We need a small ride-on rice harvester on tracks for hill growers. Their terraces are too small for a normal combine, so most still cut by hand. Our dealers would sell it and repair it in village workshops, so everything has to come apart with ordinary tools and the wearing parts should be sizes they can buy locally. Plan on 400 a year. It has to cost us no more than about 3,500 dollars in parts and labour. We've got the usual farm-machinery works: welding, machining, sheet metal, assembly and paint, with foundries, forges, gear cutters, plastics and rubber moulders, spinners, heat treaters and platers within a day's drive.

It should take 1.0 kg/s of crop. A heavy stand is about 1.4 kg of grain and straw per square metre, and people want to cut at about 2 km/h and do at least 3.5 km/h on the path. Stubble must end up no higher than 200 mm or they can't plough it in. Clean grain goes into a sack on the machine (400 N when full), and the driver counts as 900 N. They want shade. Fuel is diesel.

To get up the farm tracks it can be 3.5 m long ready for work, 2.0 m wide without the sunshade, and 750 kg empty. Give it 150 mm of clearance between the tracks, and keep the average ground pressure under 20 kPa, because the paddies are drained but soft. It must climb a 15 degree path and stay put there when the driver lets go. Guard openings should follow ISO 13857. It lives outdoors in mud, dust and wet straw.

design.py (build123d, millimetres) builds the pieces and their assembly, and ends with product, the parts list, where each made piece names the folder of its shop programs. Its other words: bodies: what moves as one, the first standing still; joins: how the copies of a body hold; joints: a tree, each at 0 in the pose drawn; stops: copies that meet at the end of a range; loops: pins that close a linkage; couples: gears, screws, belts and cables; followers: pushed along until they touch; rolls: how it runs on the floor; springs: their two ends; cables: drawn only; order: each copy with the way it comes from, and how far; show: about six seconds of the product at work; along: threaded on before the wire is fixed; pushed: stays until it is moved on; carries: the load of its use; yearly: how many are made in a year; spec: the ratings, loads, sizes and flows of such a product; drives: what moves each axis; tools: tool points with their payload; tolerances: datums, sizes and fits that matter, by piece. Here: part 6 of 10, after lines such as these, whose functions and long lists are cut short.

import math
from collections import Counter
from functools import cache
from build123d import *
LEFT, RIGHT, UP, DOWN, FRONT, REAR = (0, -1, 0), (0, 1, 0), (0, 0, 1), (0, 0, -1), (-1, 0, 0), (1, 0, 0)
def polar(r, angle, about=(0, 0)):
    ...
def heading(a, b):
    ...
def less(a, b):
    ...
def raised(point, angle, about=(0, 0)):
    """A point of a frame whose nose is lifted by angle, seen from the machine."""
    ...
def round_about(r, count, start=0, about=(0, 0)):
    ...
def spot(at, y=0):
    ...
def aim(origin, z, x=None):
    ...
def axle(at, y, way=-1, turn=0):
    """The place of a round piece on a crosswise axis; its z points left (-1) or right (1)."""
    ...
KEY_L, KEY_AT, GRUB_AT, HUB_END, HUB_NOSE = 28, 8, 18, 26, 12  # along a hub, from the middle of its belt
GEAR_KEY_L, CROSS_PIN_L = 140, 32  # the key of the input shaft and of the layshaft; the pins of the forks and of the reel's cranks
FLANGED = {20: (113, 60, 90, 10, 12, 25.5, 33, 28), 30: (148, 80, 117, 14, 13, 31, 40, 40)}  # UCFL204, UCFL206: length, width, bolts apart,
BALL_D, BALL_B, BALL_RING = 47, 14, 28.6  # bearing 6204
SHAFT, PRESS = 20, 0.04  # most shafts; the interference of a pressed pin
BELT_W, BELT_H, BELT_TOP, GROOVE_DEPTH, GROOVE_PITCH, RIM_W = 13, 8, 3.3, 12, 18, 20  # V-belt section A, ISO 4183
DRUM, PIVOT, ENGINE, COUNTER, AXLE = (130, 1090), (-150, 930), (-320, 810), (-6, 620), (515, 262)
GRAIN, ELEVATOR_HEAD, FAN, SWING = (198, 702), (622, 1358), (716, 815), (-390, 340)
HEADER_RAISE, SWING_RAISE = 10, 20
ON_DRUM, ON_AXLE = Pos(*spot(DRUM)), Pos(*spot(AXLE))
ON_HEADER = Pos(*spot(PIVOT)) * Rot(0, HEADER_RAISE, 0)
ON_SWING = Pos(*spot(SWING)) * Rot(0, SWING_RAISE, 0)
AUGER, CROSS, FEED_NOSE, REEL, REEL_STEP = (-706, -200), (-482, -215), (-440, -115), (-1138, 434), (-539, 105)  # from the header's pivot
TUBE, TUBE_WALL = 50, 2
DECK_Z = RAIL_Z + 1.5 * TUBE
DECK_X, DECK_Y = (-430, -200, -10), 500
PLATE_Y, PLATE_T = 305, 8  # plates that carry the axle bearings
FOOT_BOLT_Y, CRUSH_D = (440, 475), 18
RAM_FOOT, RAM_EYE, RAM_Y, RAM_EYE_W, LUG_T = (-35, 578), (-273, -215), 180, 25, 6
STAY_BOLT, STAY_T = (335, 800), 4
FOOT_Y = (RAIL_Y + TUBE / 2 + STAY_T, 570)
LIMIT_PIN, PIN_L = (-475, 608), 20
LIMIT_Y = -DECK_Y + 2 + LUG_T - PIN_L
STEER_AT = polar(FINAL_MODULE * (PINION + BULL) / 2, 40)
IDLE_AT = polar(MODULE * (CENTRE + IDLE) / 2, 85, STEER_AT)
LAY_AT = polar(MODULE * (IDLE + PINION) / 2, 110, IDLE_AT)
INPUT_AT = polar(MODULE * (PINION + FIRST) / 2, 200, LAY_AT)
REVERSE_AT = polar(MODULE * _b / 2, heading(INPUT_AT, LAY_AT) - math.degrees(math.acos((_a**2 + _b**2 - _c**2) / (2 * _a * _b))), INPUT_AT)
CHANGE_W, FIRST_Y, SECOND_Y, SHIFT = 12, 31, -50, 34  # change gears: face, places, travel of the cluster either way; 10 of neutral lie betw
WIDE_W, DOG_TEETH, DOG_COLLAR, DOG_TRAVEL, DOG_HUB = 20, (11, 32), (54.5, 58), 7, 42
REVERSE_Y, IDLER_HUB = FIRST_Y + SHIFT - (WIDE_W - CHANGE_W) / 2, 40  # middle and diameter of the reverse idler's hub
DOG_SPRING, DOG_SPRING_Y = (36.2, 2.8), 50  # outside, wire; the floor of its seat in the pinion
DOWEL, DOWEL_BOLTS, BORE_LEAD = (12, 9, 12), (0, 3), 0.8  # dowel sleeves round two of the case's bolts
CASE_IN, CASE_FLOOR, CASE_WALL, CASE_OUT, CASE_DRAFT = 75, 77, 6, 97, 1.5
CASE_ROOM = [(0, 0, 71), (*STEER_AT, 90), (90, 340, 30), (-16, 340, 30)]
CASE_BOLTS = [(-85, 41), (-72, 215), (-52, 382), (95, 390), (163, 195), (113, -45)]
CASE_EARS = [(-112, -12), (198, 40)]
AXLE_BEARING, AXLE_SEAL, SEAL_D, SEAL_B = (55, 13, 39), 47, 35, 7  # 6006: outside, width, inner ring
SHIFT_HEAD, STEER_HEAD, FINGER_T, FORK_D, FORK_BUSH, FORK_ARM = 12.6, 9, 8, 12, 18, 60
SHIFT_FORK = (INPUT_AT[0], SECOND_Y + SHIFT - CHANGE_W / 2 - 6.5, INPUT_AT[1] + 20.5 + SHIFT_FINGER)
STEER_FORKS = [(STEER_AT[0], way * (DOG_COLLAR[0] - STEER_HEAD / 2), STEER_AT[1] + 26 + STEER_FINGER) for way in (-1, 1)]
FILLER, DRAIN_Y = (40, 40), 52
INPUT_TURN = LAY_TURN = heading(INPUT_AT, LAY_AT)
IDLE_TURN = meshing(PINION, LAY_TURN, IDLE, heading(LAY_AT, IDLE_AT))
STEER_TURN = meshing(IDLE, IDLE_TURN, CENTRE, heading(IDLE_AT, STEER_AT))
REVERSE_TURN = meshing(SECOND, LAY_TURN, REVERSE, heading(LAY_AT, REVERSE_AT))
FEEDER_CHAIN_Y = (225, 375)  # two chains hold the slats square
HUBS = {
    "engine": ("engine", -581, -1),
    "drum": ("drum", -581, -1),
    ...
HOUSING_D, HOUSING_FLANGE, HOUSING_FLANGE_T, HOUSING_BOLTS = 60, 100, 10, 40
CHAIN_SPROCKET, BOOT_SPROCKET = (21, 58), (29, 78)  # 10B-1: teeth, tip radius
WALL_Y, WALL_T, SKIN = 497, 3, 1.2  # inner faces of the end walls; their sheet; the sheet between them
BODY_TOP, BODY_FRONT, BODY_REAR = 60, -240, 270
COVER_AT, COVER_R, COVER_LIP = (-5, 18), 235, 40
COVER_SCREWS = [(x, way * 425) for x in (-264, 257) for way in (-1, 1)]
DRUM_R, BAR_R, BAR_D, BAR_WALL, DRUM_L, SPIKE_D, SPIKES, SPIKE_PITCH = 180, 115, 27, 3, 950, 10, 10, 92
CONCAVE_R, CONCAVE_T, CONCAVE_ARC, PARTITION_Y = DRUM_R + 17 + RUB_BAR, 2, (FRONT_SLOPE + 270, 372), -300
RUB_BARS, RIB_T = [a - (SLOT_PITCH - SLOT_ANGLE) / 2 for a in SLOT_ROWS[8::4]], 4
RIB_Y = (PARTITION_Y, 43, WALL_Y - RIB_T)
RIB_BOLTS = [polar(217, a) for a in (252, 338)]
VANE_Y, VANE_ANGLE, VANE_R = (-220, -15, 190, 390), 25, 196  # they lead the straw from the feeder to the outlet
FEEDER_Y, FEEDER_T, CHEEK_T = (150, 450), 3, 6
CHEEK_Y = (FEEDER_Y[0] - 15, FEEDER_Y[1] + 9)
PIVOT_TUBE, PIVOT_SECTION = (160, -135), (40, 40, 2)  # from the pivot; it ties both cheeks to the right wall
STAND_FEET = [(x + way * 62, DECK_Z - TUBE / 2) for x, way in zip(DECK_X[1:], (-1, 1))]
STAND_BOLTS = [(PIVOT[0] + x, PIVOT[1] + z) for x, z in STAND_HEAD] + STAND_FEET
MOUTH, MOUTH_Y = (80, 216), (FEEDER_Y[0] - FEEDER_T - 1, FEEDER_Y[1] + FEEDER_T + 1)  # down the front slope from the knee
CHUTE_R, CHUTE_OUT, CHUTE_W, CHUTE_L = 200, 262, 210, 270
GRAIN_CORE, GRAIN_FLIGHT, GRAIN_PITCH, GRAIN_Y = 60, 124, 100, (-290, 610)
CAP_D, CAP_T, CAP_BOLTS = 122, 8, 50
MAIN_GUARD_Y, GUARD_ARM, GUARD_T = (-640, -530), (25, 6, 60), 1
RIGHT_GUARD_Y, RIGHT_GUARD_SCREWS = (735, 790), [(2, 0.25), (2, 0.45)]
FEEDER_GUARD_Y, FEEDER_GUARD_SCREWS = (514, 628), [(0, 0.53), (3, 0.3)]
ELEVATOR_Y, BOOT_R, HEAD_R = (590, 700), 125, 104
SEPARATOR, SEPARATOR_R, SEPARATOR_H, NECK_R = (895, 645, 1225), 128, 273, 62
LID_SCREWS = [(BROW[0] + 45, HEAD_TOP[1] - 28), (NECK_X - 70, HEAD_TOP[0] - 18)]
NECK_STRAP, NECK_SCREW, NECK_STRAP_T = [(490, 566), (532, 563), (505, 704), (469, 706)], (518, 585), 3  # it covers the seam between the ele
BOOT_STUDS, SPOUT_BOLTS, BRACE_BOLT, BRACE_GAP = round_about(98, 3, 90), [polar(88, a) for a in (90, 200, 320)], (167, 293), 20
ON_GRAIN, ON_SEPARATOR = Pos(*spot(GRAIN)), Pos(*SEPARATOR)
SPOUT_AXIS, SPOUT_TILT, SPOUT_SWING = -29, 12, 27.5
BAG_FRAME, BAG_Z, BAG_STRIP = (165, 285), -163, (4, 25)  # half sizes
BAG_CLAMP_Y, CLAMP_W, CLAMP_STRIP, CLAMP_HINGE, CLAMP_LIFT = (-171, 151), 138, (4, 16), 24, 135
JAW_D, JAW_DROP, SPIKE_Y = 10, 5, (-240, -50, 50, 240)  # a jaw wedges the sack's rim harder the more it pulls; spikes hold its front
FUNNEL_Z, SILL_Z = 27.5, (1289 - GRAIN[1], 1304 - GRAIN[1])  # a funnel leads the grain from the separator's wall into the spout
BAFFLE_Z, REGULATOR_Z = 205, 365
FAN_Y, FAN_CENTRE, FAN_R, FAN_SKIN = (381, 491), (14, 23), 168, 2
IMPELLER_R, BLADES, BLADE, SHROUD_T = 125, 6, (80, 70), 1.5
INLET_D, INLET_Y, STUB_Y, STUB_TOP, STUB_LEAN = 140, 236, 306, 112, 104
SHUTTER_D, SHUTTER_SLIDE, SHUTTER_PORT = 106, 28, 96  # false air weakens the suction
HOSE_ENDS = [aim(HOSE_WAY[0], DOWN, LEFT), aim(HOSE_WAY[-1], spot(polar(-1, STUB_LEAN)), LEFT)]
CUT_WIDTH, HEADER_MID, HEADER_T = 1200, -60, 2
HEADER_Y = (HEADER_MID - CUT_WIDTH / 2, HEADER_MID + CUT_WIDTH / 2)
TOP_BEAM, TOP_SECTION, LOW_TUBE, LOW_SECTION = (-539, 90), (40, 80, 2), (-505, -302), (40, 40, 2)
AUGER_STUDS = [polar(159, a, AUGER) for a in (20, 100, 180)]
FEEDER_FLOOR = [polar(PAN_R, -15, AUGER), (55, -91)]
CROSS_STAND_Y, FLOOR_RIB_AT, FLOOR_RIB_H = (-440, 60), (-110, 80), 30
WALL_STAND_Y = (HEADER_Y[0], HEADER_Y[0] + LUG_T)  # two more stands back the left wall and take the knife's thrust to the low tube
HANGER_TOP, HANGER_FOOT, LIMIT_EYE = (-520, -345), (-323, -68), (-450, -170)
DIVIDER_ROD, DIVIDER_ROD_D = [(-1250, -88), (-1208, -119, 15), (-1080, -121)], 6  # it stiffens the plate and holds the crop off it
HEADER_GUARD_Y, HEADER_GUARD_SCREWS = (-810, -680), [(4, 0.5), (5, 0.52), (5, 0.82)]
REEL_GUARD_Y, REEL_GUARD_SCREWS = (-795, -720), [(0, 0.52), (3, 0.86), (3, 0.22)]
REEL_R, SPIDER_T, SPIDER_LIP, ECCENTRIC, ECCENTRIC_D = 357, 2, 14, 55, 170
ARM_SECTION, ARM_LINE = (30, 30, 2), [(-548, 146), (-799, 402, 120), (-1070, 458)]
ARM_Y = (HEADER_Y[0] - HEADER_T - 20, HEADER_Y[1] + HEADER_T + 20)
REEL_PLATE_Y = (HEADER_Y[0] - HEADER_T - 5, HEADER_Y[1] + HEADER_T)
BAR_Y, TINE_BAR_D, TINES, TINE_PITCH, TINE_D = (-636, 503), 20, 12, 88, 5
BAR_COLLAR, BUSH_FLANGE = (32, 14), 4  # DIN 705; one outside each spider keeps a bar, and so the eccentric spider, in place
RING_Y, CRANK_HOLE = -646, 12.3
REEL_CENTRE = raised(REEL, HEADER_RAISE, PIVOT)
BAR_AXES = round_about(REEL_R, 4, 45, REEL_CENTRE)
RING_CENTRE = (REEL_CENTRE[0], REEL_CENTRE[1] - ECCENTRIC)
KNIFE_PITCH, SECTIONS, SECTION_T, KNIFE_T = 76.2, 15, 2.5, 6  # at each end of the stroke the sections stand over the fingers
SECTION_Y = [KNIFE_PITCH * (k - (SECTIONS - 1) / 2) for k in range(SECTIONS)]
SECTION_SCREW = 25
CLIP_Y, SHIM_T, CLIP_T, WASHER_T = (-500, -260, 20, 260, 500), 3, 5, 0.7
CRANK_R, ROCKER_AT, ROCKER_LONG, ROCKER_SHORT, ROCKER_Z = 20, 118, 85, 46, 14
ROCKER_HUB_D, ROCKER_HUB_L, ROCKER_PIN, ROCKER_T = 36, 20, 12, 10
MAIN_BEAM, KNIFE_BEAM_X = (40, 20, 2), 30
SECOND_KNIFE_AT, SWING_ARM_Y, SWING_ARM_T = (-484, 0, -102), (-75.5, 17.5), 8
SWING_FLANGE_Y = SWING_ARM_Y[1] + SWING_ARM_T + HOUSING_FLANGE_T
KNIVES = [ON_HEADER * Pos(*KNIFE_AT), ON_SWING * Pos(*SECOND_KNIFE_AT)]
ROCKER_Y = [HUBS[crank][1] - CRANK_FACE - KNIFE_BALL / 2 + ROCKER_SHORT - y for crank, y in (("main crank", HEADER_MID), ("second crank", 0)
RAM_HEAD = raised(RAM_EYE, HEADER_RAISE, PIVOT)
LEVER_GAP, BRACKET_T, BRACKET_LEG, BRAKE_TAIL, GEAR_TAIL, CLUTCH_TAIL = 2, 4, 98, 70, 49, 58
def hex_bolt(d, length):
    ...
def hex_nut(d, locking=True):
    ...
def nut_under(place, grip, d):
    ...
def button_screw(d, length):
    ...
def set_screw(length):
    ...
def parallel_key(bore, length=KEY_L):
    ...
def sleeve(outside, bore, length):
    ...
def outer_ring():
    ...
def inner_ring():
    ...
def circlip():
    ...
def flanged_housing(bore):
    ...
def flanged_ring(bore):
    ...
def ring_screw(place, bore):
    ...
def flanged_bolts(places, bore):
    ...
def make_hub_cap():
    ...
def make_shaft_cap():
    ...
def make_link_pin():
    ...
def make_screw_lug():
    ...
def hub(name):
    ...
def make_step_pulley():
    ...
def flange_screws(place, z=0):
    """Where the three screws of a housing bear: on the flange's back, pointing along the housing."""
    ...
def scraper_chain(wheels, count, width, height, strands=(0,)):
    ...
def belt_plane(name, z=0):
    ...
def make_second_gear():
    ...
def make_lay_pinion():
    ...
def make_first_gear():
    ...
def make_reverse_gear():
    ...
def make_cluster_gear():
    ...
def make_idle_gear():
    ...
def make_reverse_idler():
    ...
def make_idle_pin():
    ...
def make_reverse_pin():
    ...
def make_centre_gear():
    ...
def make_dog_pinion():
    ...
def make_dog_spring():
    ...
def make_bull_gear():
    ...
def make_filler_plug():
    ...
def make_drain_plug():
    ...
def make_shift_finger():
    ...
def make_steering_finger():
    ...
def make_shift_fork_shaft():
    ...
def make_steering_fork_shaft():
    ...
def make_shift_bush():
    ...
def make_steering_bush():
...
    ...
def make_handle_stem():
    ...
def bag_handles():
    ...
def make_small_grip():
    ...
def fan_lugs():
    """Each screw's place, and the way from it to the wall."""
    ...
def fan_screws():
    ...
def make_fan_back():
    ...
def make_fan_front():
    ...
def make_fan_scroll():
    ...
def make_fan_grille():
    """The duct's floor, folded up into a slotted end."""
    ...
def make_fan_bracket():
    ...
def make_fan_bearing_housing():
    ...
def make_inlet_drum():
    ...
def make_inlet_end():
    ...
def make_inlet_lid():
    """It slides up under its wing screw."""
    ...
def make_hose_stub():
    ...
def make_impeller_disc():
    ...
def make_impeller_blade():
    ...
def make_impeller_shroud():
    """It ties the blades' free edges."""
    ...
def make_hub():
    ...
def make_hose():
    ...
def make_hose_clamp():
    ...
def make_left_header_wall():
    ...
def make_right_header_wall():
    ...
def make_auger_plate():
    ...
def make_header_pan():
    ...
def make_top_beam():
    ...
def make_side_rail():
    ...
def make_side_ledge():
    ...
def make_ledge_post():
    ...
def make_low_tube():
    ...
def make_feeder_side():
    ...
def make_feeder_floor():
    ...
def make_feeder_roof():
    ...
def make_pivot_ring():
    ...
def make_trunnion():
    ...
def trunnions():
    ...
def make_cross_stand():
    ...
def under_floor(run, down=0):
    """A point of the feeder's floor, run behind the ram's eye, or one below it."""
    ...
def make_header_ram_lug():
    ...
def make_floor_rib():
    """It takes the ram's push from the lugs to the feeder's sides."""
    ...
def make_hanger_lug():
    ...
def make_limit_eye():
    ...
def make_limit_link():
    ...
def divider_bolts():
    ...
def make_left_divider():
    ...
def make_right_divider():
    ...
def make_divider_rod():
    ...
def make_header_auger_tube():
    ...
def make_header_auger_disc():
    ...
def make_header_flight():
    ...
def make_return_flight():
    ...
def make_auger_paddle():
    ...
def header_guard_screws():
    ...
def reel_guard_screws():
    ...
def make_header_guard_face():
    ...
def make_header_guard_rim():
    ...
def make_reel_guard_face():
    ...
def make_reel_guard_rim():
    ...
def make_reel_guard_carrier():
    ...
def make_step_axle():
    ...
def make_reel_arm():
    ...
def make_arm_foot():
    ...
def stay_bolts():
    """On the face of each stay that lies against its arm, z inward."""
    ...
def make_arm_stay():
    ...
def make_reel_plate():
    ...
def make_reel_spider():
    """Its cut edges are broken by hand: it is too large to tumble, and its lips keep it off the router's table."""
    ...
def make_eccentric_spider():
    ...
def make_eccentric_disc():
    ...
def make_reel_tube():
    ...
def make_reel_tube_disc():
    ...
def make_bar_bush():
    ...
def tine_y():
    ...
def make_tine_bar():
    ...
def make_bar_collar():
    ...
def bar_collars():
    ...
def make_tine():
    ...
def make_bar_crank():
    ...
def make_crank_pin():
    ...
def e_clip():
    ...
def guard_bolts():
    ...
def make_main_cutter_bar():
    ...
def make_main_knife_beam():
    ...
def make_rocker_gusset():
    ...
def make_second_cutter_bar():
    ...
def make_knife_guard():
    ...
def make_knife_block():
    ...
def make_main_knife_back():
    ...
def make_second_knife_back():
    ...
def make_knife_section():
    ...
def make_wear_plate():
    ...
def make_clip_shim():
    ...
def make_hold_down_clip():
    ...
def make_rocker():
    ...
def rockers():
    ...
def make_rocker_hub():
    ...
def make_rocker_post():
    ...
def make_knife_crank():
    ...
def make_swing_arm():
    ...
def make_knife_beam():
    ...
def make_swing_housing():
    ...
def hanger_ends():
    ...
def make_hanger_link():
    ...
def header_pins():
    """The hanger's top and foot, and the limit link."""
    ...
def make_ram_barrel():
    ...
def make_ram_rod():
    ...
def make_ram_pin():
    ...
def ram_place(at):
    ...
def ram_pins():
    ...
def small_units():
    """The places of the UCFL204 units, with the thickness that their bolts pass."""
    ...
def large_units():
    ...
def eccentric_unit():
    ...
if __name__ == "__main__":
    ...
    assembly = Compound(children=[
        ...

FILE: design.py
        *[ON_AXLE * axle(CASE_BOLTS[k], DOWEL[2] / 2 - 0.5) * sleeve(*DOWEL) for k in DOWEL_BOLTS],  # Dowel sleeve
        *[ON_AXLE * axle(at, -12) * hex_bolt(8, 35) for at in CASE_BOLTS],  # Case bolt
        *[nut_under(ON_AXLE * axle(at, -12), 24, 8) for at in CASE_BOLTS],  # M8 lock nut
        *[ON_AXLE * axle(at, -PLATE_T) * hex_bolt(12, 40) for at in CASE_EARS],  # M12x40 bolt with thread lock
        *[nut_under(ON_AXLE * axle(at, 0), 12, 12) for at in CASE_EARS],  # M12 lock nut
        ON_AXLE * Pos(*FILLER, CASE_ROOM[-1][1] + CASE_ROOM[-1][2] + CASE_WALL - 0.7) * make_filler_plug(),  # Filler plug-1
        ON_AXLE * aim((0, DRAIN_Y, -CASE_ROOM[0][2] - CASE_WALL - 1), DOWN) * make_drain_plug(),  # Drain plug-1
        *[place * outer_ring() for place in gearbox_bearings()],  # Shaft bearing outer ring
        *[place * inner_ring() for place in gearbox_bearings()],  # Shaft bearing inner ring
        *[place * sleeve(AXLE_BEARING[0], AXLE_BEARING[2] + 0.1, AXLE_BEARING[1]) for place in axle_bearings()],  # Axle bearing outer ring
        *[place * sleeve(AXLE_BEARING[2], 30, AXLE_BEARING[1]) for place in axle_bearings()],  # Axle bearing inner ring
        *[axle(AXLE, way * (CASE_OUT - SEAL_B), way) * sleeve(AXLE_SEAL, 30, SEAL_B) for way in (-1, 1)],  # Axle seal
        *[ON_AXLE * axle(at, way * (CASE_OUT - SEAL_B), way) * sleeve(SEAL_D, SHAFT, SEAL_B) for at, way in ((INPUT_AT, -1), (LAY_AT, 1))],  # Shaft seal
        *[ON_AXLE * axle(STEER_AT, way * (CASE_OUT - SEAL_B), way) * make_hub_cap() for way in (-1, 1)],  # Hub cap
        *[ON_AXLE * axle(at, way * (CASE_OUT - SEAL_B), way) * make_shaft_cap() for at, way in ((LAY_AT, -1), (INPUT_AT, 1))],  # Shaft cap
        ON_AXLE * axle(INPUT_AT, 0, 1, INPUT_TURN) * make_cluster_gear(),  # Cluster gear-1
        ON_AXLE * axle(INPUT_AT, 0, 1, INPUT_TURN) * parallel_key(SHAFT, GEAR_KEY_L),  # Gear key-1
        ON_AXLE * axle(LAY_AT, 0, 1, LAY_TURN) * parallel_key(SHAFT, GEAR_KEY_L),  # Gear key-2

        ON_AXLE * axle(LAY_AT, SECOND_Y, 1, LAY_TURN) * make_second_gear(),  # Second gear-1
        ON_AXLE * axle(LAY_AT, 0, 1, LAY_TURN) * make_lay_pinion(),  # Lay pinion-1
        ON_AXLE * axle(LAY_AT, FIRST_Y, 1, LAY_TURN) * make_first_gear(),  # First gear-1
        ON_AXLE * axle(LAY_AT, FIRST_Y + SHIFT, 1, LAY_TURN) * make_reverse_gear(),  # Reverse gear-1
        *[ON_AXLE * axle(LAY_AT, way * (CASE_IN - 1), way) * sleeve(28, 20.1, 1) for way in (-1, 1)],  # Layshaft shim
        ON_AXLE * axle(IDLE_AT, 0, 1, IDLE_TURN) * make_idle_gear(),  # Idle gear-1
        ON_AXLE * axle(IDLE_AT, -WIDE_W / 2, 1) * sleeve(26, SHAFT + 0.06, WIDE_W),  # Bronze bush-1
        ON_AXLE * axle(IDLE_AT, 0, 1) * make_idle_pin(),  # Idle pin-1
        ON_AXLE * axle(REVERSE_AT, REVERSE_Y, 1, REVERSE_TURN) * make_reverse_idler(),  # Reverse idler-1
        ON_AXLE * axle(REVERSE_AT, REVERSE_Y - WIDE_W / 2, 1) * sleeve(26, SHAFT + 0.06, WIDE_W),  # Bronze bush-2
        ON_AXLE * axle(REVERSE_AT, REVERSE_Y, 1) * make_reverse_pin(),  # Reverse pin-1
        *[ON_AXLE * axle(at, y + way * (WIDE_W / 2 + 0.2), way) * circlip() for at, y in ((IDLE_AT, 0), (REVERSE_AT, REVERSE_Y)) for way in (-1, 1)],  # Circlip
        ON_AXLE * axle(STEER_AT, 0, 1, STEER_TURN) * make_centre_gear(),  # Centre gear-1
        *[ON_AXLE * axle(STEER_AT, 0, way, STEER_TURN) * make_dog_pinion() for way in (-1, 1)],  # Dog pinion
        *[ON_AXLE * axle(STEER_AT, way * DOG_SPRING_Y, way) * make_dog_spring() for way in (-1, 1)],  # Dog spring
        *[hub(name) * make_bull_gear() for name in ("left bull", "right bull")],  # Bull gear
        fork_place(SHIFT_FORK) * make_shift_finger(),  # Shift finger-1
        fork_place(SHIFT_FORK) * make_shift_fork_shaft(),  # Shift fork shaft-1
        fork_place(SHIFT_FORK) * Pos(0, 0, FINGER_T / 2 + 0.3) * make_shift_bush(),  # Shift bush-1
        *[fork_place(fork) * make_steering_finger() for fork in STEER_FORKS],  # Steering finger
        *[fork_place(fork) * make_steering_fork_shaft() for fork in STEER_FORKS],  # Steering fork shaft
        *[fork_place(fork) * Pos(0, 0, FINGER_T / 2 + 0.3) * make_steering_bush() for fork in STEER_FORKS],  # Steering bush
        *[place * make_fork_arm() for place in fork_arm_places()],  # Fork arm
        *[place * aim((-CROSS_PIN_L / 2, 0, PLATE_T / 2), REAR) * sleeve(4, 0, CROSS_PIN_L) for place in fork_arm_places()],  # Cross pin
        *[fork_place(fork) * aim((0, -CROSS_PIN_L / 2, 0), RIGHT) * sleeve(4, 0, CROSS_PIN_L) for fork in (SHIFT_FORK, *STEER_FORKS)],  # Cross pin
        ON_DRUM * Pos(0, -WALL_Y - WALL_T, 0) * make_left_wall(),  # Left wall-1
        ON_DRUM * Pos(0, -WALL_Y - WALL_T, 0) * make_wall_rib(),  # Wall rib-1
        ON_DRUM * Pos(0, WALL_Y, 0) * make_right_wall(),  # Right wall-1
        *[Pos(DECK_X[2], 0, DECK_Z) * Rot(0, 0, turn) * make_thresher_foot() for turn in (180, 0)],  # Thresher foot
        ON_DRUM * make_front_sheet(),  # Front sheet-1
        ON_DRUM * make_rear_sheet(),  # Rear sheet-1
        ON_GRAIN * make_trough(),  # Trough-1
        ON_DRUM * Pos(0, PARTITION_Y, 0) * make_partition(),  # Partition-1
        ON_DRUM * make_straw_floor(),  # Straw floor-1
        ON_DRUM * make_throat_floor(),  # Throat floor-1
        *[ON_DRUM * Pos(0, y, 0) * make_throat_side() for y in (MOUTH_Y[0] - 2, MOUTH_Y[1])],  # Throat side
        *[Pos(*spot(PIVOT, y)) * make_pivot_cheek() for y in CHEEK_Y],  # Pivot cheek
        Pos(*spot(PIVOT)) * Pos(*spot(PIVOT_TUBE)) * make_pivot_tube(),  # Pivot tube-1
        Pos(*spot(PIVOT, CHEEK_Y[0])) * make_pivot_stand(),  # Pivot stand-1
        *[Pos(*spot(at, CHEEK_Y[0])) * Rot(0, turn, 0) * make_stand_lug() for at, turn in zip(STAND_FEET, (0, 180))],  # Stand lug
        *[axle(at, CHEEK_Y[0] - CHEEK_T) * hex_bolt(12, 40) for at in STAND_BOLTS],  # M12x40 bolt with thread lock
        *[axle(at, CHEEK_Y[0] + CHEEK_T, 1) * hex_nut(12) for at in STAND_BOLTS],  # M12 lock nut
        *[Pos(*spot(STAY_BOLT, y)) * make_stay_lug() for y in (STAY_T - FOOT_Y[0], FOOT_Y[0] - STAY_T - LUG_T)],  # Stay lug
        ON_DRUM * Location(rear_slope(4)) * Pos(0, CHUTE_W - WALL_Y, 0) * make_chute_shell(),  # Chute shell-1
        *[ON_DRUM * Location(rear_slope(down)) * Pos(0, CHUTE_W - WALL_Y, 0) * make_chute_end() for down in (4 - SKIN, 4 + CHUTE_L)],  # Chute end
        Pos(*spot(FAN, FAN_Y[1])) * make_fan_bracket(),  # Fan bracket-1
        *[ON_DRUM * Pos(*at, BODY_TOP - SKIN) * Rot(180, 0, 30) * hex_nut(8, False) for at in COVER_SCREWS],  # M8 weld nut
        *[ON_DRUM * place * make_guard_arm() for place in main_guard_screws() + right_guard_screws() + feeder_guard_screws() + fan_guard_screws()],  # Guard arm
        *[Pos(DECK_X[2], way * y, DECK_Z + LUG_T) * hex_bolt(10, 70) for way in (-1, 1) for y in FOOT_BOLT_Y],  # Foot bolt
        *[nut_under(Pos(DECK_X[2], way * y, DECK_Z), TUBE, 10) for way in (-1, 1) for y in FOOT_BOLT_Y],  # M10 lock nut
        *[axle(STAY_BOLT, way * FOOT_Y[0], way) * hex_bolt(10, 30) for way in (-1, 1)],  # M10x30 bolt
        *[nut_under(axle(STAY_BOLT, way * FOOT_Y[0], way), STAY_T + LUG_T, 10) for way in (-1, 1)],  # M10 lock nut
        ON_DRUM * make_concave(),  # Concave-1
        *[ON_DRUM * Pos(0, y, 0) * make_concave_rib() for y in RIB_Y],  # Concave rib
        *[ON_DRUM * axle(polar(CONCAVE_R - 0.03, a), PARTITION_Y, 1, a) * make_rub_bar() for a in RUB_BARS],  # Rub bar
        *[ON_DRUM * axle(at, y, way) * hex_bolt(8, 20) for y, way in ((PARTITION_Y - 2, -1), (WALL_Y + WALL_T, 1)) for at in RIB_BOLTS],  # M8x20 bolt with thread lock
        *[ON_DRUM * axle(at, y, way) * hex_nut(8, False) for y, way in ((PARTITION_Y + RIB_T, 1), (WALL_Y - RIB_T, -1)) for at in RIB_BOLTS],  # M8 weld nut
        *[axle(DRUM, y) * make_drum_disc() for y in (-DRUM_L / 2 + 12, 0, DRUM_L / 2 - 12)],  # Drum disc
        *[place * make_drum_bar() for place in drum_bars()],  # Drum bar
        *[place * aim((DRUM_R - BAR_R, 0, z), FRONT) * make_spike() for place in drum_bars() for z in spike_places()],  # Spike
        ON_DRUM * Pos(*spot(COVER_AT)) * make_drum_cover(),  # Drum cover-1
        *[ON_DRUM * axle(COVER_AT, way * WALL_Y, way, 90 + 90 * way) * make_cover_end() for way in (-1, 1)],  # Cover end
        *[ON_DRUM * Pos(*spot(COVER_AT, y)) * Rot(0, 0, VANE_ANGLE) * make_cover_vane() for y in VANE_Y],  # Cover vane
        *[ON_DRUM * Pos(*at, BODY_TOP + SKIN) * Rot(0, 0, 90) * make_wing_screw() for at in COVER_SCREWS],  # Wing screw
        axle(GRAIN, GRAIN_Y[0] - 5, 1) * make_grain_auger_tube(),  # Grain auger tube-1
        *[axle(GRAIN, y, 1) * make_grain_auger_disc() for y in (GRAIN_Y[0] - 3, GRAIN_Y[1] - 1)],  # Grain auger disc
        axle(GRAIN, GRAIN_Y[0], 1) * make_grain_flight(),  # Grain flight-1
        axle(GRAIN, -WALL_Y - WALL_T) * make_auger_cap(),  # Auger cap-1
        axle(GRAIN, -WALL_Y - WALL_T + 1, 1) * outer_ring(),  # Shaft bearing outer ring-17
        axle(GRAIN, -WALL_Y - WALL_T + 1, 1) * inner_ring(),  # Shaft bearing inner ring-17
        *[axle(at, -WALL_Y - WALL_T - CAP_T) * hex_bolt(6, 20) for at in round_about(CAP_BOLTS, 3, 90, GRAIN)],  # M6x20 bolt
        *[axle(polar(CAP_BOLTS, a, GRAIN), -WALL_Y, -1, a) * make_screw_lug() for a in (90, 210, 330)],  # Screw lug
        ON_DRUM * Pos(0, MAIN_GUARD_Y[0], 0) * make_main_guard_face(),  # Main guard face-1
        ON_DRUM * make_main_guard_rim(),  # Main guard rim-1
        ON_DRUM * Pos(0, RIGHT_GUARD_Y[1] - GUARD_T, 0) * make_right_guard_face(),  # Right guard face-1
        ON_DRUM * make_right_guard_rim(),  # Right guard rim-1
        ON_DRUM * Pos(0, FEEDER_GUARD_Y[1] - GUARD_T, 0) * make_feeder_guard_face(),  # Feeder guard face-1
        ON_DRUM * make_feeder_guard_rim(),  # Feeder guard rim-1
        *[ON_DRUM * place * button_screw(6, 8) for place in main_guard_screws() + right_guard_screws() + feeder_guard_screws()],  # Cover screw with thread lock
        ON_DRUM * make_fan_belt_guard(),  # Fan belt guard-1
        Pos() * make_gearbox_belt_guard(),  # Gearbox belt guard-1
        *[place * button_screw(6, 8) for place in [ON_DRUM * screw for screw in fan_guard_screws()] + gearbox_guard_screws()],  # Cover screw with thread lock
        ON_GRAIN * Pos(0, ELEVATOR_Y[0], 0) * make_inner_elevator_side(),  # Inner elevator side-1
        ON_GRAIN * Pos(0, ELEVATOR_Y[1] - 2, 0) * make_outer_elevator_side(),  # Outer elevator side-1
        ON_GRAIN * make_elevator_floor(),  # Elevator floor-1
        ON_GRAIN * make_elevator_boot(),  # Elevator boot-1
        ON_GRAIN * make_elevator_back(),  # Elevator back-1
        axle(GRAIN, WALL_Y + WALL_T + 4, 1) * make_grain_tube(),  # Grain tube-1
        ON_GRAIN * Pos(0, WALL_Y + WALL_T, 0) * make_grain_tube_flange(),  # Grain tube flange-1
        *[ON_GRAIN * axle(at, WALL_Y + WALL_T + 4, 1) * hex_bolt(8, 20) for at in SPOUT_BOLTS],  # M8x20 bolt with thread lock
        *[ON_GRAIN * axle(at, WALL_Y) * hex_nut(8) for at in SPOUT_BOLTS],  # M8 lock nut
        ON_GRAIN * axle(BRACE_BOLT, ELEVATOR_Y[0]) * make_elevator_brace(),  # Elevator brace-1
        ON_GRAIN * axle(BRACE_BOLT, WALL_Y + WALL_T, 1) * make_brace_spacer(),  # Brace spacer-1
        ON_GRAIN * axle(BRACE_BOLT, WALL_Y) * hex_bolt(12, 40),  # M12x40 bolt with thread lock-9
        ON_GRAIN * make_elevator_lid(),  # Elevator lid-1
        *[ON_GRAIN * axle(at, y + way * SKIN, way) * make_tapping_screw() for y, way in zip(ELEVATOR_Y, (-1, 1)) for at in LID_SCREWS],  # Tapping screw
        *[ON_GRAIN * Pos(0, y, 0) * make_neck_strap() for y in (ELEVATOR_Y[0] - NECK_STRAP_T, ELEVATOR_Y[1])],  # Neck strap
        ON_GRAIN * Pos(0, ELEVATOR_Y[1], 0) * make_boot_plate(),  # Boot plate-1
        *[ON_GRAIN * axle(at, ELEVATOR_Y[1], 1) * make_weld_stud() for at in BOOT_STUDS],  # Weld stud
        *[ON_GRAIN * axle(at, ELEVATOR_Y[1] + 3, 1) * hex_nut(8) for at in BOOT_STUDS],  # M8 lock nut
        belt_plane("boot") * scraper_chain([(*GRAIN, BOOT_SPROCKET[1]), (*ELEVATOR_HEAD, CHAIN_SPROCKET[1])], 14, 96, 40),  # Elevator chain-1
        ON_SEPARATOR * make_separator_body(),  # Separator body-1
        ON_SEPARATOR * Pos(0, 0, SEPARATOR_H + cone_line()[-1][1]) * Rot(180, 0, 0) * make_separator_cone(),  # Separator cone-1
        ON_SEPARATOR * Pos(0, 0, -skirt_line()[-1][1]) * make_separator_skirt(),  # Separator skirt-1
        ON_SEPARATOR * Pos(0, 0, FUNNEL_Z) * make_separator_funnel(),  # Separator funnel-1
        ON_SEPARATOR * Pos(0, 0, SEPARATOR_H - 12) * make_baffle_bar(),  # Baffle bar-1
        ON_SEPARATOR * Pos(0, 0, REGULATOR_Z + 18) * threaded_rod(8, 270),  # Baffle rod-1
        ON_SEPARATOR * Pos(0, 0, BAFFLE_Z - bowl_line()[-1][1]) * make_baffle_bowl(),  # Baffle bowl-1
        ON_SEPARATOR * Pos(0, 0, REGULATOR_Z) * make_air_regulator(),  # Air regulator-1
        *[ON_SEPARATOR * Pos(0, 0, z) * Rot(turn, 0, 0) * hex_nut(8, False) for z, turn in ((SEPARATOR_H - 12, 180), (SEPARATOR_H - 8, 0), (BAFFLE_Z - bowl_line()[-1][1], 0), (REGULATOR_Z, 180), (BAFFLE_Z - bowl_line()[-1][1] - SKIN, 180), (REGULATOR_Z + SKIN, 0))],  # M8 jam nut
        ON_SEPARATOR * Pos(0, 0, SPOUT_AXIS) * Rot(-SPOUT_TILT, 0, 0) * make_diverter_spout(),  # Diverter spout-1
        *[place * make_diverter_collar() for place in diverter_collars()],  # Diverter collar
        *[place * aim((10, 0, 5), REAR) * set_screw(5) for place in diverter_collars()],  # Ring screw
        *[place * Pos(0, 0, -3) * sleeve(20, 10, 3) for place in diverter_collars()],  # Diverter washer
        ON_SEPARATOR * Pos(0, 0, SPOUT_AXIS) * Rot(90 - SPOUT_TILT, 0, 0) * make_diverter_rod(),  # Diverter rod-1
        ON_SEPARATOR * Pos(0, 0, SPOUT_AXIS) * Rot(90 - SPOUT_TILT, 0, 0) * aim((*diverter_line()[-1], 0), (*less(diverter_line()[2], diverter_line()[1]), 0)) * make_small_grip(),  # Small grip-1
        ON_SEPARATOR * Pos(0, 0, BAG_Z) * make_bag_frame(),  # Bag frame-1
        *[ON_SEPARATOR * Rot(0, 0, turn) * Rot(90, 0, 0) * make_side_strap() for turn in (-90, 90)],  # Side strap
        *[ON_SEPARATOR * Rot(0, 0, turn) * Rot(90, 0, 0) * make_end_strap() for turn in (180, 0)],  # End strap
        *[ON_SEPARATOR * aim((-BAG_FRAME[0] - BAG_STRIP[0] / 2, y, BAG_Z), FRONT) * make_sack_spike() for y in SPIKE_Y],  # Sack spike
        *[place * make_clamp_lug() for place in clamp_hinges()],  # Clamp lug
        *[place * make_bag_hook() for place in bag_clamps()],  # Bag hook
        *[place * axle((JAW_D / 2 + 0.02, -JAW_DROP), (CLAMP_W - CLAMP_STRIP[0]) / 2) * make_clamp_jaw() for place in bag_clamps()],  # Clamp jaw
        *[place * hex_bolt(6, 20) for place in clamp_hinges()],  # M6x20 bolt
        *[nut_under(place, BRACKET_T + CLAMP_STRIP[0] + 0.7, 6) for place in clamp_hinges()],  # M6 lock nut
        *[place * make_handle_stem() for place in bag_handles()],  # Handle stem
        *[place * Pos(0, 0, 70) * make_small_grip() for place in bag_handles()],  # Small grip
        Pos(*spot(FAN, FAN_Y[1] - FAN_SKIN)) * make_fan_back(),  # Fan back-1
        Pos(*spot(FAN)) * make_fan_scroll(),  # Fan scroll-1
        Pos(*spot(FAN)) * make_fan_grille(),  # Fan grille-1
        *[Pos(*spot(FAN)) * axle(at, FAN_Y[0] + FAN_SKIN, -1, a) * make_screw_lug() for at, a in fan_lugs()],  # Screw lug
        *[place * Pos(0, 0, -GUARD_T) * Rot(0, 0, 90) * make_screw_lug() for place in gearbox_guard_screws()],  # Screw lug
        *[place * make_screw_lug() for place in stay_bolts()],  # Screw lug
        Pos(*spot(FAN, FAN_Y[0])) * make_fan_front(),  # Fan front-1
        axle(FAN, INLET_Y, 1, STUB_LEAN) * make_inlet_drum(),  # Inlet drum-1
        axle(FAN, INLET_Y) * make_inlet_end(),  # Inlet end-1
        axle(FAN, INLET_Y - 2) * make_inlet_lid(),  # Inlet lid-1
        axle(FAN, INLET_Y) * Pos(0, SHUTTER_SLIDE / 2, 0) * Rot(180, 0, 0) * hex_nut(8, False),  # M8 weld nut-11
        axle(FAN, INLET_Y - 4) * Pos(0, SHUTTER_SLIDE / 2, 0) * Rot(0, 0, 90) * make_wing_screw(),  # Wing screw-5
        HOSE_ENDS[1] * make_hose_stub(),  # Hose stub-1
        *[Pos(*spot(FAN)) * axle(at, FAN_Y[0]) * button_screw(6, 8) for at in fan_screws()],  # Cover screw with thread lock
        axle(FAN, WALL_Y, 1) * make_fan_bearing_housing(),  # Fan bearing housing-1
        *[axle(FAN, y, 1) * outer_ring() for y in (WALL_Y, HUBS["fan"][1] - HUB_NOSE - BALL_B)],  # Shaft bearing outer ring
        *[axle(FAN, y, 1) * inner_ring() for y in (WALL_Y, HUBS["fan"][1] - HUB_NOSE - BALL_B)],  # Shaft bearing inner ring
        *[place * hex_bolt(8, 30) for place in flange_screws(axle(FAN, FAN_Y[1] - FAN_SKIN, 1))],  # M8x30 bolt with thread lock
        *[nut_under(place, FAN_SKIN + LUG_T + HOUSING_FLANGE_T, 8) for place in flange_screws(axle(FAN, FAN_Y[1] - FAN_SKIN, 1))],  # M8 lock nut
        hub("impeller") * make_hub(),  # Hub-2
        hub("impeller") * Pos(0, 0, -4) * make_impeller_disc(),  # Impeller disc-1
        *[hub("impeller") * Pos(0, 0, -1) * Rot(0, 0, 360 * (k + 0.5) / BLADES) * make_impeller_blade() for k in range(BLADES)],  # Impeller blade
        hub("impeller") * Pos(0, 0, BLADE[1] - 1) * make_impeller_shroud(),  # Impeller shroud-1
        Pos() * make_hose(),  # Hose-1
        *[end * Pos(0, 0, 12) * make_hose_clamp() for end in HOSE_ENDS],  # Hose clamp
        ON_HEADER * Pos(0, HEADER_Y[0] - HEADER_T, 0) * make_left_header_wall(),  # Left header wall-1
        ON_HEADER * Pos(0, HEADER_Y[1], 0) * make_right_header_wall(),  # Right header wall-1
        ON_HEADER * make_header_pan(),  # Header pan-1
        ON_HEADER * Pos(*spot(TOP_BEAM)) * make_top_beam(),  # Top beam-1
        *[ON_HEADER * Pos(0, y, TOP_BEAM[1]) * make_side_rail() for y in ARM_Y],  # Side rail
        ON_HEADER * Pos(0, HEADER_Y[0] - HEADER_T, 0) * make_side_ledge(),  # Side ledge-1
        ON_HEADER * Pos(-905, HEADER_Y[0] - HEADER_T - 8, -105) * make_ledge_post(),  # Ledge post-1
        ON_HEADER * Pos(*spot(LOW_TUBE)) * make_low_tube(),  # Low tube-1
        *[ON_HEADER * Pos(0, y, 0) * make_feeder_side() for y in (FEEDER_Y[0] - FEEDER_T, FEEDER_Y[1])],  # Feeder side
        ON_HEADER * make_feeder_floor(),  # Feeder floor-1
        ON_HEADER * make_feeder_roof(),  # Feeder roof-1
        *[axle(PIVOT, y + way * FEEDER_T, way) * make_pivot_ring() for y, way in zip(FEEDER_Y, (-1, 1))],  # Pivot ring
        *[ON_HEADER * Pos(*spot(CROSS, y)) * make_cross_stand() for y in CROSS_STAND_Y + WALL_STAND_Y],  # Cross stand
        *[ON_HEADER * Pos(*spot(RAM_EYE)) * Pos(*spot(under_floor(run))) * Rot(0, -heading(*FEEDER_FLOOR), 0) * Pos(x, 0, 0) * make_floor_rib() for run, x in zip(FLOOR_RIB_AT, (-LUG_T, 0))],  # Floor rib
        *[ON_HEADER * Pos(*spot(RAM_EYE, y)) * make_header_ram_lug() for y in (RAM_Y - RAM_EYE_W / 2 - 0.5 - LUG_T, RAM_Y + RAM_EYE_W / 2 + 0.5)],  # Header ram lug
        ON_HEADER * Pos(*spot(HANGER_TOP, SWING_ARM_Y[1])) * make_hanger_lug(),  # Hanger lug-1
        ON_HEADER * Pos(*spot(LIMIT_EYE, LIMIT_Y + PIN_L - LUG_T)) * make_limit_eye(),  # Limit eye-1
        *[place * make_link_pin() for place in header_pins()],  # Link pin
        *[place * make_rocker_post() for place in rockers()],  # Rocker post
        *[place * Pos(0, 0, LUG_T + 0.4) * circlip() for place in [*header_pins(), axle(LIMIT_PIN, LIMIT_Y)]],  # Circlip
        *[place * Pos(0, 0, ROCKER_HUB_L + 0.4) * circlip() for place in rockers()],  # Circlip
        *[ON_HEADER * axle((0, 0), y) * make_reel_arm() for y in ARM_Y],  # Reel arm
        *[ON_HEADER * Pos(0, y, 0) * make_arm_foot() for y in REEL_PLATE_Y],  # Arm foot
        *[ON_HEADER * Pos(0, y, 0) * make_arm_stay() for y in REEL_PLATE_Y],  # Arm stay
        *[place * Pos(0, 0, 5) * hex_bolt(6, 12) for place in stay_bolts()],  # M6x12 bolt with thread lock
        *[ON_HEADER * Pos(*spot(REEL, y)) * make_reel_plate() for y in REEL_PLATE_Y],  # Reel plate
        ON_HEADER * Pos(0, ARM_Y[0] - ARM_SECTION[0] / 2 - 4, 0) * make_reel_guard_carrier(),  # Reel guard carrier-1
        *[ON_HEADER * place * make_guard_arm() for place in header_guard_screws() + reel_guard_screws()],  # Guard arm
        ON_HEADER * axle(REEL_STEP, HUBS["auger out"][1] + RIM_W / 2) * make_step_axle(),  # Step axle-1
        ON_HEADER * axle(REEL_STEP, HUBS["auger out"][1] + RIM_W / 2) * make_step_pulley(),  # Step pulley-1
        *[ON_HEADER * axle(REEL_STEP, HUBS["auger out"][1] + RIM_W / 2 - z) * outer_ring() for z in (0, 2 * RIM_W - BALL_B)],  # Shaft bearing outer ring
        *[ON_HEADER * axle(REEL_STEP, HUBS["auger out"][1] + RIM_W / 2 - z) * inner_ring() for z in (0, 2 * RIM_W - BALL_B)],  # Shaft bearing inner ring
        ON_HEADER * axle(REEL_STEP, HUBS["auger out"][1] - 1.5 * RIM_W) * circlip(),  # Circlip-25
        ON_HEADER * Pos(0, HEADER_Y[0], 0) * make_left_divider(),  # Left divider-1
        ON_HEADER * Pos(0, HEADER_Y[1], 0) * make_right_divider(),  # Right divider-1
        *[ON_HEADER * axle((0, 0), y - way * (SKIN + DIVIDER_ROD_D / 2)) * make_divider_rod() for y, way in zip(HEADER_Y, (-1, 1))],  # Divider rod
        *[ON_HEADER * axle(at, y - way * SKIN, -way) * hex_bolt(8, 16) for y, way in zip(HEADER_Y, (-1, 1)) for at in divider_bolts()],  # M8x16 bolt with thread lock
        *[ON_HEADER * axle(at, y + way * HEADER_T, way) * hex_nut(8) for y, way in zip(HEADER_Y, (-1, 1)) for at in divider_bolts()],  # M8 lock nut
        ON_HEADER * axle(AUGER, HEADER_Y[0] + 5, 1) * make_header_auger_tube(),  # Header auger tube-1
        *[ON_HEADER * axle(AUGER, y, 1) * make_header_auger_disc() for y in (HEADER_Y[0] + 22, HEADER_Y[1] - 25)],  # Header auger disc
        ON_HEADER * axle(AUGER, HEADER_Y[0] + 22, 1) * make_header_flight(),  # Header flight-1
        ON_HEADER * axle(AUGER, FEEDER_Y[1] - 5, 1) * make_return_flight(),  # Return flight-1
        *[ON_HEADER * axle(AUGER, FEEDER_Y[0] + 10, 1, turn) * make_auger_paddle() for turn in (90, 270)],  # Auger paddle
        ON_HEADER * Pos(0, HEADER_Y[1] + HEADER_T, 0) * make_auger_plate(),  # Auger plate-1
        *[ON_HEADER * axle(at, HEADER_Y[1] + HEADER_T, 1) * make_weld_stud() for at in AUGER_STUDS],  # Weld stud
        *[ON_HEADER * axle(at, HEADER_Y[1] + HEADER_T + 3, 1) * hex_nut(8) for at in AUGER_STUDS],  # M8 lock nut
        ON_HEADER * axle((0, 0), sum(FEEDER_Y) / 2) * scraper_chain([(0, 0, CHAIN_SPROCKET[1]), (*FEED_NOSE, CHAIN_SPROCKET[1])], 8, 262, 27, [sum(FEEDER_Y) / 2 - y for y in FEEDER_CHAIN_Y]),  # Feeder chain-1
        *[place * make_trunnion() for place in trunnions()],  # Trunnion
        *[place * outer_ring() for place in trunnions()],  # Shaft bearing outer ring
        *[place * inner_ring() for place in trunnions()],  # Shaft bearing inner ring
        *[screw * hex_bolt(8, 16) for place in trunnions() for screw in flange_screws(place)],  # M8x16 bolt with thread lock
        *[place * flanged_housing(20) for place in [unit for unit, _ in small_units()] + [eccentric_unit()]],  # Small bearing unit
        *[place * flanged_ring(20) for place in [unit for unit, _ in small_units()] + [eccentric_unit()]],  # Small unit ring
        *[ring_screw(place, 20) for place in [unit for unit, _ in small_units()] + [eccentric_unit()]],  # Ring screw
        *[place * hex_bolt(10, 30) for place in flanged_bolts([unit for unit, _ in small_units()], 20)],  # M10x30 bolt
        *[nut_under(place, FLANGED[20][4] + grip_l, 10) for unit, grip_l in small_units() for place in flanged_bolts([unit], 20)],  # M10 lock nut
        *[place * flanged_housing(30) for place, _ in large_units()],  # Large bearing unit
        *[place * flanged_ring(30) for place, _ in large_units()],  # Large unit ring
        *[ring_screw(place, 30) for place, _ in large_units()],  # Ring screw
        *[place * hex_bolt(14, 40) for place in flanged_bolts([unit for unit, _ in large_units()], 30)],  # Large unit bolt
        *[nut_under(place, FLANGED[30][4] + grip_l, 14) for unit, grip_l in large_units() for place in flanged_bolts([unit], 30)],  # Large unit nut
        axle(RING_CENTRE, REEL_PLATE_Y[0] + 5, 1) * make_eccentric_disc(),  # Eccentric disc-1
        *[place * hex_bolt(10, 55) for place in flanged_bolts([eccentric_unit()], 20)],  # M10x55 bolt
        *[nut_under(place, FLANGED[20][4] + RING_Y + 5.7 - REEL_PLATE_Y[0], 10) for place in flanged_bolts([eccentric_unit()], 20)],  # M10 lock nut
        *[hub(name) * make_hub() for name in ("left spider", "right spider")],  # Hub

        *[hub(name) * Pos(0, 0, 1) * Rot(180, 0, 0) * make_reel_spider() for name in ("left spider", "right spider")],  # Reel spider
        axle(REEL_CENTRE, HUBS["left spider"][1] + 6, 1) * make_reel_tube(),  # Reel tube-1
        *[axle(REEL_CENTRE, HUBS[name][1] - 8 * HUBS[name][2], -HUBS[name][2]) * make_reel_tube_disc() for name in ("left spider", "right spider")],  # Reel tube disc
        *[axle(at, HUBS[name][1] + HUBS[name][2], -HUBS[name][2]) * make_bar_bush() for name in ("left spider", "right spider") for at in BAR_AXES],  # Bar bush
        *[Pos(*spot(at)) * make_tine_bar() for at in BAR_AXES],  # Tine bar
        *[axle(at, y) * make_tine() for at in BAR_AXES for y in tine_y()],  # Tine
        *[Pos(x, y, z + TINE_BAR_D / 2) * hex_nut(TINE_D) for x, z in BAR_AXES for y in tine_y()],  # Tine nut
        *[place * make_bar_collar() for place in bar_collars()],  # Bar collar
        *[place * aim((TINE_BAR_D / 2 + 5, 0, BAR_COLLAR[1] / 2), REAR) * set_screw(5) for place in bar_collars()],  # Ring screw
        *[Pos(*spot(at, BAR_Y[0] + 3)) * make_bar_crank() for at in BAR_AXES],  # Bar crank
        *[axle((x, z - ECCENTRIC), BAR_Y[0] + 3) * make_crank_pin() for x, z in BAR_AXES],  # Crank pin
        *[aim((x - CROSS_PIN_L / 2, BAR_Y[0] + 7, z), REAR) * sleeve(4, 0, CROSS_PIN_L) for x, z in BAR_AXES],  # Cross pin
        axle(RING_CENTRE, RING_Y) * make_eccentric_spider(),  # Eccentric spider-1
        *[axle((x, z - ECCENTRIC), RING_Y - 3.5) * e_clip() for x, z in BAR_AXES],  # Crank clip
        ON_HEADER * Pos(0, HEADER_GUARD_Y[0], 0) * make_header_guard_face(),  # Header guard face-1
        ON_HEADER * make_header_guard_rim(),  # Header guard rim-1
        ON_HEADER * Pos(0, REEL_GUARD_Y[0], 0) * make_reel_guard_face(),  # Reel guard face-1
        ON_HEADER * make_reel_guard_rim(),  # Reel guard rim-1
        *[ON_HEADER * place * button_screw(6, 8) for place in header_guard_screws() + reel_guard_screws()],  # Cover screw with thread lock
        KNIVES[0] * make_main_cutter_bar(),  # Main cutter bar-1
        KNIVES[0] * Pos(KNIFE_BEAM_X, 0, -KNIFE_T - MAIN_BEAM[1] / 2) * make_main_knife_beam(),  # Main knife beam-1
        KNIVES[0] * Pos(0, ROCKER_Y[0], -KNIFE_T) * make_rocker_gusset(),  # Rocker gusset-1
        KNIVES[1] * make_second_cutter_bar(),  # Second cutter bar-1
        KNIVES[1] * Pos(KNIFE_BEAM_X, 0, -KNIFE_T - 15) * make_knife_beam(),  # Knife beam-1
        *[ON_SWING * Pos(0, y, 0) * make_swing_arm() for y in SWING_ARM_Y],  # Swing arm
        *[knife * Pos(0, KNIFE_PITCH * (4 * k - 6), 0) * make_knife_guard() for knife in KNIVES for k in range(4)],  # Knife guard
        *[knife * aim((*at, -KNIFE_T), DOWN) * sleeve(12, 6.4, WASHER_T) for knife in KNIVES for at in guard_bolts()],  # Lock washer
        *[knife * aim((*at, -KNIFE_T - WASHER_T), DOWN) * hex_bolt(6, 12) for knife in KNIVES for at in guard_bolts()],  # M6x12 bolt with thread lock
        KNIVES[0] * Pos(0, 0, 0.1) * make_main_knife_back(),  # Main knife back-1
        KNIVES[1] * Pos(0, 0, 0.1) * make_second_knife_back(),  # Second knife back-1
        *[knife * Pos(0, y, KNIFE_T + 0.1) * make_knife_section() for knife in KNIVES for y in SECTION_Y],  # Knife section
        *[knife * Pos(0, y + way * SECTION_SCREW, KNIFE_T + SECTION_T + 0.1) * button_screw(5, 8) for knife in KNIVES for y in SECTION_Y for way in (-1, 1)],  # Section screw with thread lock
        *[knife * Pos(0, y, 0) * make_wear_plate() for knife in KNIVES for y in CLIP_Y],  # Wear plate
        *[knife * Pos(0, y, KNIFE_T) * make_clip_shim() for knife in KNIVES for y in CLIP_Y],  # Clip shim
        *[knife * Pos(0, y, KNIFE_T + SHIM_T) * make_hold_down_clip() for knife in KNIVES for y in CLIP_Y],  # Hold-down clip
        *[knife * Pos(42, y, KNIFE_T + SHIM_T + CLIP_T) * sleeve(12, 6.4, WASHER_T) for knife in KNIVES for y in CLIP_Y],  # Lock washer
        *[knife * Pos(42, y, KNIFE_T + SHIM_T + CLIP_T + WASHER_T) * hex_bolt(6, 20) for knife in KNIVES for y in CLIP_Y],  # M6x20 bolt
        *[place * make_rocker() for place in rockers()],  # Rocker
        *[place * make_rocker_hub() for place in rockers()],  # Rocker hub
        *[place * sleeve(26, SHAFT + 0.06, ROCKER_HUB_L) for place in rockers()],  # Bronze bush
        *[place * Pos(-ROCKER_LONG, 0, 0.5 - ROCKER_Z) * sleeve(ROCKER_PIN, 0, 24) for place in rockers()],  # Rocker pin
        *[place * Pos(-ROCKER_LONG, 0, 0.1 - ROCKER_Z) * make_knife_block() for place in rockers()],  # Knife block
        *[hub(name) * make_knife_crank() for name in ("main crank", "second crank")],  # Knife crank
        ON_SWING * axle((0, 0), SWING_FLANGE_Y, -1, 90) * make_swing_housing(),  # Swing housing-1
        *[axle(SWING, y, 1) * outer_ring() for y in (HUBS["second crank"][1] + HUB_NOSE, SWING_FLANGE_Y - BALL_B)],  # Shaft bearing outer ring
        *[axle(SWING, y, 1) * inner_ring() for y in (HUBS["second crank"][1] + HUB_NOSE, SWING_FLANGE_Y - BALL_B)],  # Shaft bearing inner ring
        *[screw * hex_bolt(8, 16) for screw in flange_screws(ON_SWING * axle((0, 0), SWING_FLANGE_Y, -1, 90))],  # M8x16 bolt with thread lock
        header_pins()[0] * Pos(0, 0, 0.2) * Rot(0, 0, heading(*hanger_ends())) * make_hanger_link(),  # Hanger link-1
        axle(raised(LIMIT_EYE, HEADER_RAISE, PIVOT), LIMIT_Y - 0.2, -1, heading(raised(LIMIT_EYE, HEADER_RAISE, PIVOT), LIMIT_PIN)) * make_limit_link(),  # Limit link-1
        ram_place(RAM_FOOT) * make_ram_barrel(),  # Ram barrel-1
        ram_place(RAM_HEAD) * make_ram_rod(),  # Ram rod-1
        *[place * make_ram_pin() for place in ram_pins()],  # Ram pin
        *[place * Pos(0, 0, RAM_EYE_W + 1.5 + 2 * LUG_T) * circlip() for place in ram_pins()],  # Circlip
